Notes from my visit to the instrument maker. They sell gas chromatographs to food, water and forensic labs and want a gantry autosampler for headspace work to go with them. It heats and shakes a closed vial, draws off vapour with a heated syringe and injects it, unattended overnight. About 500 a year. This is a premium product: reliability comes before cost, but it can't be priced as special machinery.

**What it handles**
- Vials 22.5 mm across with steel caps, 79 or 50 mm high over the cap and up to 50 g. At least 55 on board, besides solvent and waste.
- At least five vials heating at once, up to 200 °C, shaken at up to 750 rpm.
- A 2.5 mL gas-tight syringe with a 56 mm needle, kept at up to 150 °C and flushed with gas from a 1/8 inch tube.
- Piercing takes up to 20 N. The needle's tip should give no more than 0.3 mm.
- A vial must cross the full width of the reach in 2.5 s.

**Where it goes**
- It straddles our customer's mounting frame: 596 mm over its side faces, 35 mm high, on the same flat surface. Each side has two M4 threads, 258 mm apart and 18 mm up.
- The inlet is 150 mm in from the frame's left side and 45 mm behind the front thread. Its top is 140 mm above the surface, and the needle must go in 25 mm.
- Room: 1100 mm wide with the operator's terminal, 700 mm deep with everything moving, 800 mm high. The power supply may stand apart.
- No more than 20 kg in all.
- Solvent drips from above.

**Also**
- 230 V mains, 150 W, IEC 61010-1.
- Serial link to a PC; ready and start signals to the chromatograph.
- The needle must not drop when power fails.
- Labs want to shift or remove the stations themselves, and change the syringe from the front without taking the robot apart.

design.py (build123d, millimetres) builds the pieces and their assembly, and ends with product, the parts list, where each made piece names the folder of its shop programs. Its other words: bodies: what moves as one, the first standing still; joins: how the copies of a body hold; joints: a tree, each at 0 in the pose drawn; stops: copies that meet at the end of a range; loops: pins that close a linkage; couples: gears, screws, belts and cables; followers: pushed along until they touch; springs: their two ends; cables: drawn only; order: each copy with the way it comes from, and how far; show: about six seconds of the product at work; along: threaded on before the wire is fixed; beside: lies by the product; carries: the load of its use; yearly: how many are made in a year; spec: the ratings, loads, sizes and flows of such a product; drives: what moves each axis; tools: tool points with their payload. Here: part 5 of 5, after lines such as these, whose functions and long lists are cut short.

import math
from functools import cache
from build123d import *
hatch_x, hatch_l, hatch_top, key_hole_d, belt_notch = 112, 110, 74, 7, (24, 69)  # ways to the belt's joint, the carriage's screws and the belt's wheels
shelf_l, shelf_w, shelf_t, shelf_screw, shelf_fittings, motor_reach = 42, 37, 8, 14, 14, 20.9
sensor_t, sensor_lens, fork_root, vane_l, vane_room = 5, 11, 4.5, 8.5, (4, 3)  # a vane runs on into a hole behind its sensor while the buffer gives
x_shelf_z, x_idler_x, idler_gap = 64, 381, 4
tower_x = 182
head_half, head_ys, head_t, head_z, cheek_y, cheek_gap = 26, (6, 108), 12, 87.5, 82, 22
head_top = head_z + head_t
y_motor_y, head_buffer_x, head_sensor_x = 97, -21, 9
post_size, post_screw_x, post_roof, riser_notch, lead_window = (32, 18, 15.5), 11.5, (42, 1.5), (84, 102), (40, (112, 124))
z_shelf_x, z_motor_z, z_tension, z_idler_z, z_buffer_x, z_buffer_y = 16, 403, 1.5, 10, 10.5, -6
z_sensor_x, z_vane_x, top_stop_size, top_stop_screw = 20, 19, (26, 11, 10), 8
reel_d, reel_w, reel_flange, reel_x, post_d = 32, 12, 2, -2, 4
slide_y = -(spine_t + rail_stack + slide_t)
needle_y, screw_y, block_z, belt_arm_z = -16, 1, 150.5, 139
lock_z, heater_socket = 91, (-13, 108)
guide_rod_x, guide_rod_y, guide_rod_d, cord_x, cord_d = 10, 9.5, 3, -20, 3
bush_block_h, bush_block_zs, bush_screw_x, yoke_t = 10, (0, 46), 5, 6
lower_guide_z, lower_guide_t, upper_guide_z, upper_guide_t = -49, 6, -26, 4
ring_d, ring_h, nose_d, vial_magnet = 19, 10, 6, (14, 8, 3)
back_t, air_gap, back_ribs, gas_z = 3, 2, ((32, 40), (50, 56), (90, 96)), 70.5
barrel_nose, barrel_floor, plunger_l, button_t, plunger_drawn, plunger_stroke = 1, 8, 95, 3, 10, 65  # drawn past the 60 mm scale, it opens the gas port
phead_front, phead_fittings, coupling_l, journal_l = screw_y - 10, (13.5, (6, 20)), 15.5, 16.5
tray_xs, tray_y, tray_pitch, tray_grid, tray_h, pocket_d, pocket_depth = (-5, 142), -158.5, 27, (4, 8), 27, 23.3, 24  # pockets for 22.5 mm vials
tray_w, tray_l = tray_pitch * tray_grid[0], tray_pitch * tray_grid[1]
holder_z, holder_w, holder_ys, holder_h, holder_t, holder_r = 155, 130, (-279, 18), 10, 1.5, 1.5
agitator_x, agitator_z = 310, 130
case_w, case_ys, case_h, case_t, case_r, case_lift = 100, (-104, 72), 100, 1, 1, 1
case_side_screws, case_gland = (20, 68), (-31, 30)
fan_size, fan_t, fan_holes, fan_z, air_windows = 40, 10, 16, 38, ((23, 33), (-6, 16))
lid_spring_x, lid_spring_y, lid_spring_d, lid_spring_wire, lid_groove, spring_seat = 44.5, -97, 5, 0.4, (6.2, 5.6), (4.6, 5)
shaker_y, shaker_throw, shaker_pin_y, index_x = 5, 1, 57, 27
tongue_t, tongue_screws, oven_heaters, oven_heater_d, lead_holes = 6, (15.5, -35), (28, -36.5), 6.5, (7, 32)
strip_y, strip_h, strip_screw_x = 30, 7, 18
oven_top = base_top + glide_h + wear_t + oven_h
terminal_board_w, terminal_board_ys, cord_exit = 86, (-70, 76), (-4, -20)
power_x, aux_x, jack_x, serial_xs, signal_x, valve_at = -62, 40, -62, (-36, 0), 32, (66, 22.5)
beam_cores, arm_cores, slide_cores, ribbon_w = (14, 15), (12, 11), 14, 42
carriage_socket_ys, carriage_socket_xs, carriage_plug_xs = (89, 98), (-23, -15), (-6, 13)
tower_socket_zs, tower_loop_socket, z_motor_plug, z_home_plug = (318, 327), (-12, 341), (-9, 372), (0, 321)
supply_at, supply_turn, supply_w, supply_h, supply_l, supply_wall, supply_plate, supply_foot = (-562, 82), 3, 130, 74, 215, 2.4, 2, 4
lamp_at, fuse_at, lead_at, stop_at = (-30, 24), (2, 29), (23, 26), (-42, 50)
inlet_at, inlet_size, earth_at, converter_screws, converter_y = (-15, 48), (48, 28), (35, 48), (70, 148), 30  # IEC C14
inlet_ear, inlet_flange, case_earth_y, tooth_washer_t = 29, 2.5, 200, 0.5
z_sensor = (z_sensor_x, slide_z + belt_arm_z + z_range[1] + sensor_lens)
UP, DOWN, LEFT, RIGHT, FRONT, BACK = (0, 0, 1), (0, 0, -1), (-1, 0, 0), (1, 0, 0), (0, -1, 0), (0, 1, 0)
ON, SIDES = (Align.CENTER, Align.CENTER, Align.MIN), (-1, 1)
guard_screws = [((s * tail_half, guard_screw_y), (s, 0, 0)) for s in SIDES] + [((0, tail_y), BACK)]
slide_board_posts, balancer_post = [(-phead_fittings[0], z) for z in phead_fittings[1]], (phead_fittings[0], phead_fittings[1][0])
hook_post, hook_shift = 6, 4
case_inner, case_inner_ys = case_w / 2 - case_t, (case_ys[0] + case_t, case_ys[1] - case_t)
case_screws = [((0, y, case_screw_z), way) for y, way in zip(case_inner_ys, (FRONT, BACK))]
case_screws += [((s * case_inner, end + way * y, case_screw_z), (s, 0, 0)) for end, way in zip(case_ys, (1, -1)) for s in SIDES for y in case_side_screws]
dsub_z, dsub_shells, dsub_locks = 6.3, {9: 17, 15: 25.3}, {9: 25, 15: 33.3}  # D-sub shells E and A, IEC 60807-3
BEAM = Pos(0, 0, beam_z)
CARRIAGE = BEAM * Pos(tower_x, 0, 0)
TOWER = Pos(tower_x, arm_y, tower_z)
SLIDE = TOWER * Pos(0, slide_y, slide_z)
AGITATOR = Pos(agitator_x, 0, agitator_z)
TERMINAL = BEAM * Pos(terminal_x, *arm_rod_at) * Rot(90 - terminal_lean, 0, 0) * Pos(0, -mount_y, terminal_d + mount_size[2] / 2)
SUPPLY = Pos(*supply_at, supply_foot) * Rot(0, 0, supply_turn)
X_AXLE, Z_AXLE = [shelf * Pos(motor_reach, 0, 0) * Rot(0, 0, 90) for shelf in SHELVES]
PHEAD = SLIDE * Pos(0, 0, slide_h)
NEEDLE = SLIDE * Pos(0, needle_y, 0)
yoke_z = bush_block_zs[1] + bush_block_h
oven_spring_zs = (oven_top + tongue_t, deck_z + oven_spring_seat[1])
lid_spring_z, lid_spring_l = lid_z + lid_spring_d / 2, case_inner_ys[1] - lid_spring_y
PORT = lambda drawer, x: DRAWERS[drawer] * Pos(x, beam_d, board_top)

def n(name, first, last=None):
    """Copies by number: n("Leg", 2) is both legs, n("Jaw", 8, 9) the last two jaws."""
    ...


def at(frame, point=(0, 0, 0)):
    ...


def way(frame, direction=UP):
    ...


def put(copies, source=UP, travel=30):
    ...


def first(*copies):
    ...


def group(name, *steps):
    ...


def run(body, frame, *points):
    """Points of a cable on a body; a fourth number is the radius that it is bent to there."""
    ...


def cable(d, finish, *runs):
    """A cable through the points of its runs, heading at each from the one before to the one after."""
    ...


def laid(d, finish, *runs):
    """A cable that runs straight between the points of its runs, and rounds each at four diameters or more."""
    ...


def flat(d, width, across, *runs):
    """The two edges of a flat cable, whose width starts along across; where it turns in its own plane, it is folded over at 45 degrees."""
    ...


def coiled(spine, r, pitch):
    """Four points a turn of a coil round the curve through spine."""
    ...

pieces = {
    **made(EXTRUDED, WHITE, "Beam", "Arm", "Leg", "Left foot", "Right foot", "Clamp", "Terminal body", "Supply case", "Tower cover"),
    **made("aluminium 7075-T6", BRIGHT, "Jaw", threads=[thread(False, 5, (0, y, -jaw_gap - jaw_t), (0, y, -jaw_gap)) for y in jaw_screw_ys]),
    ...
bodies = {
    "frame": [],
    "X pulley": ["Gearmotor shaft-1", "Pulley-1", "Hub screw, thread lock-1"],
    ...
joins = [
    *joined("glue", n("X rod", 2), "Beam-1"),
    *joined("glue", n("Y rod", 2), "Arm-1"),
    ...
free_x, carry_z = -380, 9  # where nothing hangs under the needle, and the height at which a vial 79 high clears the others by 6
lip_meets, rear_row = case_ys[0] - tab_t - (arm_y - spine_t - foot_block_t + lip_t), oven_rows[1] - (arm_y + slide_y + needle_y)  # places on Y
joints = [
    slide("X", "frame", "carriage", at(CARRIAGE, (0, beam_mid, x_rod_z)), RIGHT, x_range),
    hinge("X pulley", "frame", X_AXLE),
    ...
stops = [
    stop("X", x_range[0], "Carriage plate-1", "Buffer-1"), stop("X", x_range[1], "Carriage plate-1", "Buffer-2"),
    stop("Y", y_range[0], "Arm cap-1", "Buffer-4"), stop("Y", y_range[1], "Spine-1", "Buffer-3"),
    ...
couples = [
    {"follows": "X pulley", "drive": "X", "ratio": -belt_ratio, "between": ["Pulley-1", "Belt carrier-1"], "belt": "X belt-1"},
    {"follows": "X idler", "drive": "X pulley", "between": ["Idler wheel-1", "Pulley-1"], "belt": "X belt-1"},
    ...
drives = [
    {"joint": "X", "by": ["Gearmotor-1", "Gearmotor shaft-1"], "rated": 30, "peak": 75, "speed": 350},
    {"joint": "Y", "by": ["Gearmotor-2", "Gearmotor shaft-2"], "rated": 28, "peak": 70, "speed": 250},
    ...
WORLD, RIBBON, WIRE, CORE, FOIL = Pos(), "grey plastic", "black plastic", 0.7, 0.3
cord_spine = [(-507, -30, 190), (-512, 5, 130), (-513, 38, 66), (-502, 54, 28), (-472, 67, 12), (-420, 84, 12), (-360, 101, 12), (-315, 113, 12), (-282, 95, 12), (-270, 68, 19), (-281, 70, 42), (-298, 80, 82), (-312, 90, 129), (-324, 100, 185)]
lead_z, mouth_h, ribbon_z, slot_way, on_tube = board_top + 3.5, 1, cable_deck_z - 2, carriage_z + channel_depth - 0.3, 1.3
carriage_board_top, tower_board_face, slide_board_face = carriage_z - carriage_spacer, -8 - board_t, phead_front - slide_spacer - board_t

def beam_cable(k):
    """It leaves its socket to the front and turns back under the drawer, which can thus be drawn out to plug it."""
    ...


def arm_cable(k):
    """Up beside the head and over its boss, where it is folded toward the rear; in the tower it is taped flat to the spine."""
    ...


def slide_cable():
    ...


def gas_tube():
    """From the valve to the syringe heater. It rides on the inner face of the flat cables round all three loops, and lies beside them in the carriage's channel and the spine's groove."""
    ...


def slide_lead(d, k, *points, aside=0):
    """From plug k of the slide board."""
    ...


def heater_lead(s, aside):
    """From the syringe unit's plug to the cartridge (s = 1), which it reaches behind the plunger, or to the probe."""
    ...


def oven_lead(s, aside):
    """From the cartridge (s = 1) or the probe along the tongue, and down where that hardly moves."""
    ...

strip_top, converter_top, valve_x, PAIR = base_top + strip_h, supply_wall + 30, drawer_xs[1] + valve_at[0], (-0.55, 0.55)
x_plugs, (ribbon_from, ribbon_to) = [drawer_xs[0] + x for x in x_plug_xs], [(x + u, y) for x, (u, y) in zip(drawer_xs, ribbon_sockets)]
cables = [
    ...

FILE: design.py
    laid(2, WIRE, run("frame", BEAM, (x_plugs[1], 24, lead_z), (x_plugs[1], 9, lead_z), (-354, 9, 25), (-354, 57, 25), (-362, 60, 34), (-359, 57, 46), (-354.5, 57, x_shelf_z - shelf_t / 2 - 6))),
    *flat(1, ribbon_w, BACK, run("frame", BEAM, (*ribbon_from, lead_z), (*ribbon_from, ribbon_z), *[(x, ribbon_from[1], z) for x, z in ((-172, ribbon_z), (-172, 17), (-152, 17), (-152, ribbon_z), (ribbon_to[0], ribbon_z))],
                                 (*ribbon_to, ribbon_z), (*ribbon_to, lead_z))),
    laid(3, WIRE, run("frame", BEAM, (-20, 53, lead_z), (valve_x - 8, 53, lead_z))),
    # From board to board through the three axes, and the flushing gas
    *beam_cable(0), *beam_cable(1), *arm_cable(0), *arm_cable(1), *slide_cable(), gas_tube(),
    # Y motor and Y sensor
    laid(3, WIRE, run("carriage", CARRIAGE, (carriage_plug_xs[0], sum(lead_window[1]) / 2, carriage_board_top + 3.5), (carriage_plug_xs[0], sum(lead_window[1]) / 2, 69), (-4, y_motor_y + 11, 70))),
    laid(2, WIRE, run("carriage", CARRIAGE, (carriage_plug_xs[1], sum(lead_window[1]) / 2, carriage_board_top + 3.5), (carriage_plug_xs[1], sum(lead_window[1]) / 2, 71), (28, 112, 71), (28, 98, head_top - head_t / 2),
                      (28, head_ys[0] - 3.5, head_top - head_t / 2, 6), (head_sensor_x + 5, head_ys[0] - 3.5, head_top - head_t / 2))),
    # Z motor, Z sensor, and the spring reel's cord
    laid(3, WIRE, run("arm", TOWER, (z_motor_plug[0], tower_board_face - 3, z_motor_plug[1] + 3), (z_motor_plug[0], tower_board_face - 3, 384), (-18, -16, 391))),
    laid(2, WIRE, run("arm", TOWER, (z_home_plug[0], tower_board_face - 3, z_home_plug[1] - 3), (z_home_plug[0], tower_board_face - 3, 306), (28, -12, 306), (28, -7.5, 288), (z_sensor_x, -7.5, 277), (z_sensor_x, -7.5, z_sensor[1] + 5))),
    laid(0.8, "steel", run("arm", TOWER, (balancer_post[0], slide_y + phead_front - 14, z_motor_z - 4)), run("Z carriage", PHEAD, (balancer_post[0], phead_front - 14, balancer_post[1] + post_d / 2))),
    # On the Z carriage: contact sensor, lock, heater socket, plunger encoder and motor; and the syringe unit's own leads
    slide_lead(1.6, 0, (-21, -25.5, 80), (-24, -12, 72), (-24, -sensor_t, 72)),
    *[slide_lead(CORE, 1, (-19.5, -24, 112), (-24, -15, 103), (-24, -15, lock_z + 5), aside=k) for k in PAIR],
    slide_lead(1.6, 2, (-15, -22, 180), (heater_socket[0], -4, 142), (heater_socket[0], -4, heater_socket[1] + 19)),
    slide_lead(1.6, 3, (-8, -24, 222), (0, -20, 264), (0, screw_y - 7.5, 264)),
    *[slide_lead(CORE, 3, (-8, -24, 222), (0, -20, 256), (0, screw_y - 10.8, 256), aside=4 * k) for k in PAIR],
    *[heater_lead(s, k) for s in SIDES for k in PAIR],
    # Agitator: motor, index sensor, heater, probe and fan
    laid(3, WIRE, run("frame", AGITATOR, (0, strip_y - 6, 12), (0, shaker_y + 13, 12))),
    laid(3, WIRE, run("frame", AGITATOR, (index_x, shaker_y + sensor_lens + 5, 70), (index_x, strip_y, 70), (index_x, strip_y, 46), (12, strip_y, 28), (12, strip_y, strip_top))),
    *[oven_lead(s, k) for s in SIDES for k in PAIR],
    *[laid(1, WIRE, run("frame", AGITATOR, (2 + k, case_inner_ys[1] - fan_t, fan_z - 19.5), (2 + k, 48, 22), (2 + k, strip_y, 22), (2 + k, strip_y, strip_top))) for k in PAIR],
    # Supply: live, neutral, earth to plate, converter and case, 36 V through the fuse to the DC lead and back, the lamp, and the stop button
    *[laid(2, colour, run("frame", SUPPLY, (x, supply_l - 20, 52), (x, 170, 52), (x, 170, converter_top))) for x, colour in ((-28, "brown plastic"), (-18, "blue plastic"))],
    laid(2, "yellow plastic", run("frame", SUPPLY, (-5, supply_l - 20, 52), (-5, 178, 52), (earth_at[0], 178, 52), (earth_at[0], supply_l - supply_plate - tooth_washer_t, 52))),
    laid(2, "yellow plastic", run("frame", SUPPLY, (earth_at[0] + 4.5, supply_l - supply_plate - tooth_washer_t, earth_at[1]), (42, 170, earth_at[1]), (42, 170, converter_top))),
    laid(2, "yellow plastic", run("frame", SUPPLY, (earth_at[0] - 4.5, supply_l - supply_plate - tooth_washer_t, earth_at[1]), (earth_at[0] - 4.5, case_earth_y, earth_at[1]), (earth_at[0] - 4.5, case_earth_y, supply_wall + tooth_washer_t))),
    laid(2, "red plastic", run("frame", SUPPLY, (fuse_at[0], 42, converter_top), (fuse_at[0], 42, 49), (fuse_at[0], 22, 49), (fuse_at[0], 22, fuse_at[1] + 5))),
    laid(2, "red plastic", run("frame", SUPPLY, (fuse_at[0], 12, fuse_at[1] + 5), (fuse_at[0], 12, 54), (lead_at[0] - 1.1, 22, 54), (lead_at[0] - 1.1, 22, lead_at[1]), (lead_at[0] - 1.1, 7, lead_at[1]))),
    laid(2, WIRE, run("frame", SUPPLY, (lead_at[0] + 1.1, converter_y, lead_at[1]), (lead_at[0] + 1.1, 7, lead_at[1]))),
    *[laid(1, WIRE, run("frame", SUPPLY, (lamp_at[0] + s, supply_plate + 1, lamp_at[1]), (lamp_at[0] + s, converter_y, lamp_at[1]))) for s in SIDES],
    laid(1.4, WIRE, run("frame", SUPPLY, (stop_at[0], 25, stop_at[1]), (stop_at[0], 34, stop_at[1]), (stop_at[0], 34, 60), (lead_at[0], 34, 60), (lead_at[0], 14, 60), (lead_at[0], 14, lead_at[1] + 1.75), (lead_at[0], 7, lead_at[1] + 1.75))),
    # The terminal's coiled cord, the DC lead and the agitator's lead
    cable(4, "#ddd3ac plastic", run("frame", TERMINAL, (cord_exit[0], -58, -14), (cord_exit[0], -70, -19), *[(cord_exit[0], y, cord_exit[1]) for y in (-80, -90, -93)]), run("frame", WORLD, (-502, -31, 206), *coiled(cord_spine, 8, 7), (-318, 102, 205), (-316, 104, 250), (-290, 112, 278), (-222, 114, 284), (-170, 116, 294)),
          run("frame", PORT(1, jack_x), (-10, 28, dsub_z), (0, 14, dsub_z), (0, 8, dsub_z))),
    cable(5, "black rubber", run("frame", SUPPLY, *[(lead_at[0], y, lead_at[1]) for y in (7, -17, -22)]),
          run("frame", WORLD, (-532, 40, 14), (-500, 28, 3), (-450, 42, 3), (-412, 56, 3), (-402, 80, 28), (-410, 120, 26), (-445, 165, 10), (-460, 182, 34), (-440, 200, 60), (-372, 200, 74), (-326, 195, 52), (-348, 180, 10), (-314, 180, 3), (-247, 206, 3), (-225, 197, 3),
              (-249, 161, 3), (-282, 130, 7), (-312, 102, 27), (-340, 98, 28), (-366, 124, 34), (-359, 152, 74), (-318, 170, 110), (-258, 180, 117), (-226, 180, 80), (-240, 172, 28), (-275, 165, 7),
              (-330, 158, 4), (-362, 150, 12), (-390, 132, 46), (-386, 122, 90), (-368, 108, 176), (-355, 112, 245), (-336, 122, 288)), run("frame", PORT(0, power_x), (0, 26, 5), (0, 16, 5))),
    cable(5, "#a8a490 rubber", run("frame", PORT(0, aux_x), (0, 40, dsub_z), (0, 48, dsub_z), (30, 62, 0)), run("frame", WORLD, (-100, 135, 290), (120, 125, 286), (184, 118, 268), (182, 110, 236), (173, 110, 193), (186, 110, 155), (215, 108, 142), (262, 110, 152)),
          run("frame", AGITATOR, *[(case_gland[0], y, case_lift + case_gland[1]) for y in (86, 74, 68, 60)], (-18, 41, 29), (-12, strip_y, strip_top))),
]

hooked = lambda copy: {"put": [copy], "path": [[0, -hook_shift, 0], [0, 0, -20]]}
seated = lambda board: {"put": [board], "path": [[0, -7.6, 0], [0, 0, 40]]}
# The Z belt is slipped slack over its wheels and then tensioned
wound = lambda copy, how="wound": {"put": [copy], "in_place": how}
t_out, t_up, syringe_tilt = way(TERMINAL), way(TERMINAL, BACK), 9
s_front, s_back = way(SUPPLY, FRONT), way(SUPPLY, BACK)
opposite = lambda v: [-c for c in v]


def rollers(k, source):
    """Bushes, rollers and screws of guide k, 0 for X and 1 for Y. The eccentrics' screws stay snug until the guide is on its rods and set."""
    return [put(n("Roller bush", 2 * k + 1, 2 * k + 2) + n("Eccentric bush", 2 * k + 1, 2 * k + 2), source),
            *[put([f"Roller hub-{j}", f"Roller-{j}"], source) for j in range(4 * k + 1, 4 * k + 5)], put(n("Roller screw, thread lock", 4 * k + 1, 4 * k + 4), source)]


def sensed(k, source, copy=None):
    return [put(copy or f"Home sensor-{k}", source, 12), put(f"Sensor screw-{k}", source, 15)]


def hung(k, strut):
    return [group(f"hanger {k}", first(strut), put(f"Clamp-{k}"), put(n("Clamp screw", 2 * k - 1, 2 * k))), put(f"@hanger {k}", DOWN), put(f"Jaw screw-{k}", DOWN, 20)]


order = [
    first("Beam-1"), put(n("X rod", 2), RIGHT, 810), put("Cable clip-1", RIGHT, 560), put("Cable deck-1", LEFT, 440),
    group("carriage", first("Carriage plate-1"), put([*n("Head dowel", 2), "Carrier pin-1"]), put("X vane-1", LEFT), *rollers(0, DOWN), put("Cable post-1", DOWN), put(n("Cable post screw", 2)), put("Cable clip-2", DOWN),
          put("Channel cover-1", DOWN), put(n("Channel screw", 2), DOWN)),
    put("@carriage", RIGHT, 280),
    group("X drive", first("Motor shelf-1"), put(["Gearmotor-1", "Gearmotor shaft-1"], DOWN), put(n("Motor screw, thread lock", 2)), put("Pulley-1"), put("Hub screw, thread lock-1", BACK, 10),
          *sensed(1, RIGHT), put("Buffer-1", RIGHT), put("End plate-1", LEFT), put(n("X shelf screw", 2), LEFT)),
    put("@X drive", LEFT, 70), put(n("End plate screw", 4), LEFT),
    group("X idler", first("Idler block-1"), put(["Idler hub-1", "Idler wheel-1"]), put("Idler screw, thread lock-1"), put("End plate-2", RIGHT), put(n("Tension screw", 2), RIGHT), put("Tension lock screw-1", RIGHT), put("Buffer-2", LEFT, 12)),
    put("@X idler", RIGHT, 50), put(n("End plate screw", 5, 8), RIGHT),
    group("motor drawer", first("Motor drawer-1"), put(n("Drawer standoff", 6), DOWN), group("motor board", first("Motor board-1"), put(["Power socket-1", "Agitator socket-1"])),
          seated("@motor board"), put(n("Drawer board screw", 6)), put(n("Screw lock", 2), BACK)),
    group("processor drawer", first("Processor drawer-1"), put(n("Drawer standoff", 7, 10), DOWN), group("processor board", first("Processor board-1"), put(["Terminal jack-1", *n("Serial socket", 2), "Signal socket-1"])),
          seated("@processor board"), put(n("Drawer board screw", 7, 10)), put(n("Screw lock", 3, 6), BACK), put("Gas valve-1", FRONT), put("Valve nut-1", BACK)),
    put("@motor drawer", BACK, 80), put("@processor drawer", BACK, 80), put(n("Drawer screw", 4), BACK),
    group("cross arm", first("Carriage head-1"), put(["Gearmotor-2", "Gearmotor shaft-2"], DOWN, 60), put(n("Motor screw, thread lock", 3, 4)), put("Pinion-1"), put("Pinion screw, thread lock-1", RIGHT, 10), put("Narrow cable clip-1"), *rollers(1, UP),
          *sensed(2, FRONT), put("Buffer-3", FRONT), put("Buffer-4", BACK), group("arm", first("Arm-1"), put(n("Y rod", 2), BACK, 340), put(n("Narrow cable clip", 2, 3), DOWN, 60)), put("@arm", FRONT, 280),
          {"put": ["Rack-1"], "path": [[3, 0, 0], [0, 250, 0]]}, put(n("Rack screw", 3), DOWN, 50), put("Arm cap-1", BACK), put(n("Arm cap screw", 4), BACK)),
    put("@cross arm", UP, 70), put(n("Head screw", 4), DOWN), put(n("Carriage spacer", 4), DOWN), put("Carriage board-1", DOWN), put(n("Carriage board screw", 4), DOWN),
    put("Carriage guard-1", DOWN), *[put(f"Guard screw-{k + 1}", out, 12) for k, (_, out) in enumerate(guard_screws)],
    group("spine", first("Spine-1"), put([*n("Tower standoff", 4), "Y vane-1"], BACK), put(["Cable tape-1", "Wide cable clip-1"], FRONT), put(["Z rail-1", "Z rail block-1"], FRONT), put(n("Rail screw", 6), FRONT), *sensed(3, FRONT),
          group("top stop", first("Top stop-1"), put("Z buffer-2", DOWN)), put("@top stop", FRONT), put(n("Top stop screw", 2), FRONT),
          group("foot block", first("Foot block-1"), put("Z buffer-1"), put(["Idler hub-2", "Idler wheel-2"], RIGHT), put("Idler screw, thread lock-2", RIGHT)), put("@foot block", FRONT), put(n("Foot block screw", 2), FRONT),
          put("Tower board-1", FRONT), put(n("Tower board screw", 4), FRONT),
          group("Z drive", first("Motor shelf-2"), put(["Z gearmotor-1", "Z gearmotor shaft-1"], LEFT), put(n("Motor screw, thread lock", 5, 6), RIGHT), put("Pulley-2", RIGHT), put("Hub screw, thread lock-2", way(Z_AXLE, RIGHT), 10),
                put("Balancer-1", FRONT), put(n("Balancer screw", 2), FRONT)),
          put("@Z drive", FRONT), put(n("Z shelf screw", 2), BACK)),
    put("@spine", FRONT), put(n("Spine screw", 4), FRONT),
    group("Z carriage", first("Z carriage-1"), put(n("Holder magnet", 2) + n("Holder pin", 2) + ["Heater socket-1"], FRONT), put("Heater socket screw-1", FRONT), put("Bush block-1", BACK), put("Guide hanger-1", UP, 40), put("Bush block-2", BACK), put(n("Bush block screw", 4), FRONT), put("Z vane-1", BACK),
          put(["Lock solenoid-1", "Lock solenoid pin-1"], FRONT), *sensed(4, FRONT, "Contact sensor-1"),
          group("plunger drive", first("Plunger head-1"), put(["Screw bearing outer-2", "Screw bearing inner-2"], DOWN), put(["Screw bearing outer-1", "Screw bearing inner-1"], DOWN), put(n("Bearing keeper screw", 2), DOWN),
                {"put": ["Coupling-1"], "path": [[0, 0, 2.2], [0, -20, 0]]},
                group("screw", first("Drive block-1"), put(["Lead screw-1", "Lead screw nut-1"], UP, 60), put("Nut set screw, thread lock-1", FRONT, 10)), put("@screw", DOWN), put("Coupling screw, thread lock-1", FRONT, 15)),
          put("@plunger drive", UP, 90), put(n("Plunger head screw", 2), UP, 50), put(["Plunger motor-1", "Plunger motor shaft-1"]), put(n("Plunger motor screw", 2), UP, 50), put("Coupling screw, thread lock-2", FRONT, 15),
          put([*n("Slide spacer", 2), "Balancer post-1"], FRONT), group("slide board", first("Slide board-1"), put("Cable clip-3", BACK)), put("@slide board", FRONT), put(n("Slide board screw", 2), FRONT),
          put("Upper guide-1", DOWN, 40),
          group("syringe", first("Syringe heater-1"), put("Barrel seal-1", UP, 40), put("Barrel seal-2", UP, 40), put("Gas plug, thread lock-1", LEFT, 10), put("Gas fitting-1"),
                group("heater back", first("Heater back-1"), put(n("Holder magnet", 3, 4), BACK)), put("@heater back", BACK), put(n("Heater back screw", 2), BACK),
                put(["Syringe cartridge-1", "Syringe probe-1"], UP, 60), put(n("Cartridge screw", 2), FRONT, 15), group("jacket", first("Heater jacket-1"), put("Heater felt-1", BACK)), put("@jacket", FRONT),
                put("Heater band-1", FRONT), put(["Band screw-1", "Jacket screw-1"], LEFT), put(["Band screw-2", "Jacket screw-2"], RIGHT),
                put(["Syringe barrel-1", "Syringe needle-1", "Syringe plunger-1"], UP, 170), put("Syringe retainer-1", FRONT), put(n("Retainer screw", 2)),
                put("Plunger holder-1", BACK, 20), put("Knurled nut-1", FRONT), put("Plunger stud-1")),
          # The needle is threaded down through the upper guide, and the unit swings back onto its pins and magnets.
          # The user does the same through the open window, with Z lowered by 85 and the drive block run up; 4 degrees are then enough.
          {"put": ["@syringe"], "turn": {"at": at(SLIDE, (0, -back_t / 2, upper_guide_z + 1.8)), "axis": list(RIGHT), "angle": syringe_tilt}, "path": [way(Rot(syringe_tilt, 0, 0), (0, 0, 37)), [0, -45, 0]]},
          put("Knurled nut-2", UP, 12), put("Heater plug-1", FRONT),
          group("lower guide", first("Lower guide-1"), put("Guide nose-1", DOWN), put("Magnet ring-1", DOWN), put("Vial magnet-1", DOWN), put(n("Guide rod", 2))),
          put("@lower guide", DOWN, 130), {"put": ["Guide yoke-1"], "path": [[0, 0, 8], [0, 20, 0]]}, wound("Elastic cord-1", "tied")),
    put("@Z carriage", FRONT, 50), put(n("Z block screw", 4), FRONT), wound("Z belt-1"), put("Belt clamp-1", FRONT), put(n("Belt clamp screw", 2), FRONT),
    group("cover", first("Tower cover-1"), group("pane", first("Window pane-1"), put("Pane felt-1", FRONT)), put("@pane", UP, 430), put("Pane knob-1", FRONT), put("Tower cap-1"), put(n("Tower cap screw", 2))),
    put("@cover", UP, 440), put("Cover screw-1", LEFT),

    group("belt joint", first("Belt carrier-1"), put("Belt block-1", FRONT), put(n("Belt block screw", 2), FRONT)),
    {"put": ["@belt joint"], "path": [[hatch_x - tower_x, 0, 0], [0, 0, -7], [0, 60, 0]]}, put(n("Carrier screw, thread lock", 2), DOWN, 75), wound("X belt-1", "threaded"),
    put("Left cap-1", LEFT), put(n("Cap screw", 4), LEFT), put("Right cap-1", RIGHT), put(n("Cap screw", 5, 8), RIGHT),
    *[hooked(jaw) for jaw in n("Jaw", 9)],
    group("agitator bar", first("Agitator bar-1"), put(n("Clamp", 6, 7)), put(n("Clamp screw", 11, 14))), put("@agitator bar", DOWN), put(n("Jaw screw", 6, 7), DOWN),
    group("agitator", first("Agitator base-1"), put([*n("Oven glide", 4), "Insulation-3"]), put("Bulkhead-1"), put(n("Bulkhead screw, thread lock", 2)), put("End insulation-2", UP, 70),
          put("Terminal strip-1"), put(n("Strip screw", 2)), put(n("Lower pillar", 4)), put(n("Pillar screw, thread lock", 4), DOWN),
          group("shaker", first("Shaker plate-1"), put("Shaker pin-1"), put("Pin spacer-1"), put("Pin bearing-1"), put(["Agitator motor-1", "Agitator motor shaft-1"], DOWN), put(n("Motor screw, thread lock", 7, 8)),
                *sensed(5, UP, "Index sensor-1"), put("Eccentric-1"), put("Hub screw, thread lock-3", BACK, 12)),
          put("@shaker", UP, 70), put(n("Upper pillar", 4)),
          group("oven", first("Oven block-1"), put("Wear plate-1", DOWN), put(n("Wear plate screw", 2), DOWN), put(["Oven cartridge-1", "Oven probe-1"], UP, 60), put(n("Oven set screw", 2), BACK), put(n("Vial spacer", 6), UP, 60),
                group("tongue", first("Tongue-1"), put(["Eccentric bearing outer-1", "Eccentric bearing inner-1"], DOWN), put(n("Tongue grommet", 2), UP, 10)), put("@tongue"), put(n("Tongue screw, thread lock", 2))),
          put("@oven", UP, 100), put("Crank circlip-1", UP, 10), put(n("Oven spring", 2)), put("Deck-1"), put(n("Deck screw, thread lock", 4)),
          group("front shell", first("Front shell-1"), put("End insulation-1", UP, 100), put(n("Insulation", 2), UP, 100)), put("@front shell", FRONT, 100),
          group("lid", first("Lid-1"), put("Lid key-1", DOWN), put(n("Lid key screw", 2), DOWN), put("Lid tab-1", FRONT), put(n("Tab screw", 2), FRONT)), put("@lid", BACK, 200), put(n("Lid spring", 2), BACK, 200),
          group("rear shell", first("Rear shell-1"), put("Fan-1", FRONT), put(n("Fan screw, thread lock", 4), BACK), put(n("Fan nut", 4), FRONT)), put("@rear shell", BACK, 100), put("Case grommet-1", BACK, 10), *[put(f"Case screw, thread lock-{k + 1}", out, 12) for k, (_, out) in enumerate(case_screws)],
          put(n("Case foot", 4), DOWN), put("Agitator shelf-1", DOWN), put(n("Case foot screw, thread lock", 4), DOWN)),
    put("Agitator hanger-1", LEFT), put(n("Hanger screw", 3, 4), LEFT, 20), put("Agitator hanger-2", RIGHT), put(n("Hanger screw", 7, 8), RIGHT, 20),
    put("@agitator", DOWN, 150), put(n("Hanger screw", 2), LEFT, 20), put(n("Hanger screw", 5, 6), RIGHT, 20),
    *[step for k in range(1, 5) for step in hung(k, f"Tray strut-{k}")], *hung(5, "Wash strut-1"),
    put("Wash rack-1", DOWN), put(n("Wash rack screw", 2), DOWN), put(n("Tray holder", 2), DOWN), put(n("Tray key", 2)), put(n("Tray key nut", 2), DOWN), put(n("Pan rail", 4), DOWN), put(n("Holder screw", 8), DOWN), put(n("Tray", 2), UP, 40),
    put(n("Tie rod", 4), DOWN), put(n("Leg", 2), DOWN, 240), group("left foot", first("Left foot-1"), put(n("Foot dowel", 2))), group("right foot", first("Right foot-1"), put(n("Foot dowel", 3, 4))),
    put("@left foot", DOWN), put("@right foot", DOWN), put(n("Tie nut", 4), DOWN, 15), put(n("Foot pad", 4), DOWN),
    put("Terminal rod-1", LEFT), put("Thumb screw-1", DOWN, 12),
    group("terminal", first("Terminal body-1"), put(n("Terminal standoff", 6), opposite(t_out)), put("Terminal mount-1", opposite(t_out)), put(n("Mount screw", 2), t_out), put("Cord grommet-1", opposite(t_up), 10),
          group("keys", first("Terminal board-1"), put("Display-1", t_out), *[put([f"Key switch-{k}", f"Key-{k}"], t_out) for k in range(1, 7)], put(["Dial encoder-1", "Dial encoder shaft-1"], t_out)),
          put("@keys", t_out), put(n("Terminal board screw", 6), t_out), put("Terminal panel-1", t_out), put("Dial-1", t_out), put("Dial screw-1", RIGHT),
          put("Terminal cheek-1", LEFT), put(n("Cheek screw", 2), LEFT), put("Terminal cheek-2", RIGHT), put(n("Cheek screw", 3, 4), RIGHT)),
    put("@terminal", LEFT, 90), put("Mount set screw-1", opposite(t_up), 20),
    group("supply", first("Supply case-1"), put("Converter-1", s_front, 200), put(n("Converter screw", 2), DOWN), put("Earth screw-2", DOWN), put("Earth washer-2", UP, 12), put("Earth nut-2", UP, 12), put(n("Supply foot", 4), DOWN),
          group("supply front", first("Supply front-1"), put("Supply lamp-1", s_back), put(["Fuse holder-1", "Cord grip-1", "Stop button-1"], s_front), put([*n("Panel nut", 2), "Stop nut-1"], s_back)), put("@supply front", s_front), put(n("Supply screw", 4), s_front),
          group("supply rear", first("Supply rear-1"), put(["Mains inlet-1", "Earth screw-1"], s_back), put(n("Inlet screw", 2), s_back), put("Earth washer-1", s_front), put(["Earth nut-1", *n("Inlet nut", 2)], s_front)), put("@supply rear", s_back), put(n("Supply screw", 5, 8), s_back)),
    put("@supply", LEFT, 100), put(["Power plug-1", "Agitator plug-1", "Terminal plug-1"], BACK),
]

product = {
    "name": "Gantry autosampler for gas chromatography",
    "yearly": 500,
    "pieces": pieces,
    "bodies": bodies,
    "joins": joins,
    "joints": joints,
    "stops": stops,
    "couples": couples,
    "drives": drives,
    "loops": [{"between": ["oven", "frame"], "type": "slot", "at": at(AGITATOR, (0, shaker_pin_y, oven_top + 3)), "axis": list(UP), "along": list(BACK)}],
    "followers": [{"joint": "upper guide", "between": ["Upper guide-1", "Lower guide-1"], "toward": -1}],
    "springs": [{"copy": "Elastic cord-1", "from": ["Z carriage", at(SLIDE, (cord_x, guide_rod_y, 0))], "to": ["needle guide", at(SLIDE, (cord_x, guide_rod_y, yoke_z + yoke_t))]},
                *[{"copy": copy, "from": ["lid", at(AGITATOR, (s * lid_spring_x, lid_spring_y, lid_spring_z))], "to": ["frame", at(AGITATOR, (s * lid_spring_x, case_inner_ys[1], lid_spring_z))]} for copy, s in zip(n("Lid spring", 2), SIDES)],
                # Their 22 N keep the oven on all four glides: with its weight they hold 1090 N mm, against a roll moment of 340 at 750 rpm.
                *[{"copy": copy, "from": ["oven", at(AGITATOR, (s * tongue_screws[0], tongue_screws[1], oven_spring_zs[0]))], "to": ["frame", at(AGITATOR, (s * tongue_screws[0], tongue_screws[1], oven_spring_zs[1]))]}
                  for copy, s in zip(n("Oven spring", 2), SIDES)]],
    "tools": [{"on": "Magnet ring-1", "at": at(NEEDLE, (0, 0, lower_guide_z - ring_h)), "payload_kg": 0.05}],
    "carries": [{"on": ["Tray-1"], "newtons": 13}, {"on": ["Tray-2"], "newtons": 13}],
    "cables": cables,
    "order": order,
    "beside": ["Supply case-1"],
    "show": [{"move": {"X": -200, "Y": -100, "plunger": -plunger_drawn}, "seconds": 0.8}, {"move": {"Z": -76}, "seconds": 0.5}, {"move": {"Z": carry_z}, "seconds": 0.5},
             {"move": {"X": agitator_x - tower_x, "Y": lip_meets, "agitator": 1440}, "seconds": 1}, {"move": {"Y": rear_row, "lid": rear_row - lip_meets}, "seconds": 0.5}, {"move": {"Z": -87}, "seconds": 0.4},
             {"move": {"Z": -111, "needle guide": 24}, "seconds": 0.3}, {"move": {"plunger": 50}, "seconds": 0.6}, {"move": {"Z": -87, "needle guide": 0}, "seconds": 0.3}, {"move": {"Z": carry_z}, "seconds": 0.4},
             {"move": {"Y": lip_meets, "lid": 0}, "seconds": 0.5}, {"move": {"X": -400}, "seconds": 1.5}],
    # The mass is an estimate: about 10 kg for the robot, and the rest for modules, terminal and supply.
    "spec": {"grams": 16000, "volts": 230, "watts": 150, "hot": {"Syringe cartridge-1": 150, "Syringe heater-1": 150, "Oven cartridge-1": 200, "Oven block-1": 200},
             "loads": [{"on": "Tray-1", "newtons": 33, "way": list(DOWN), "at": [tray_xs[0], tray_y - tray_l / 2 + 3, holder_z + tray_h]}]},  # the needle pierces a vial of the front row
}
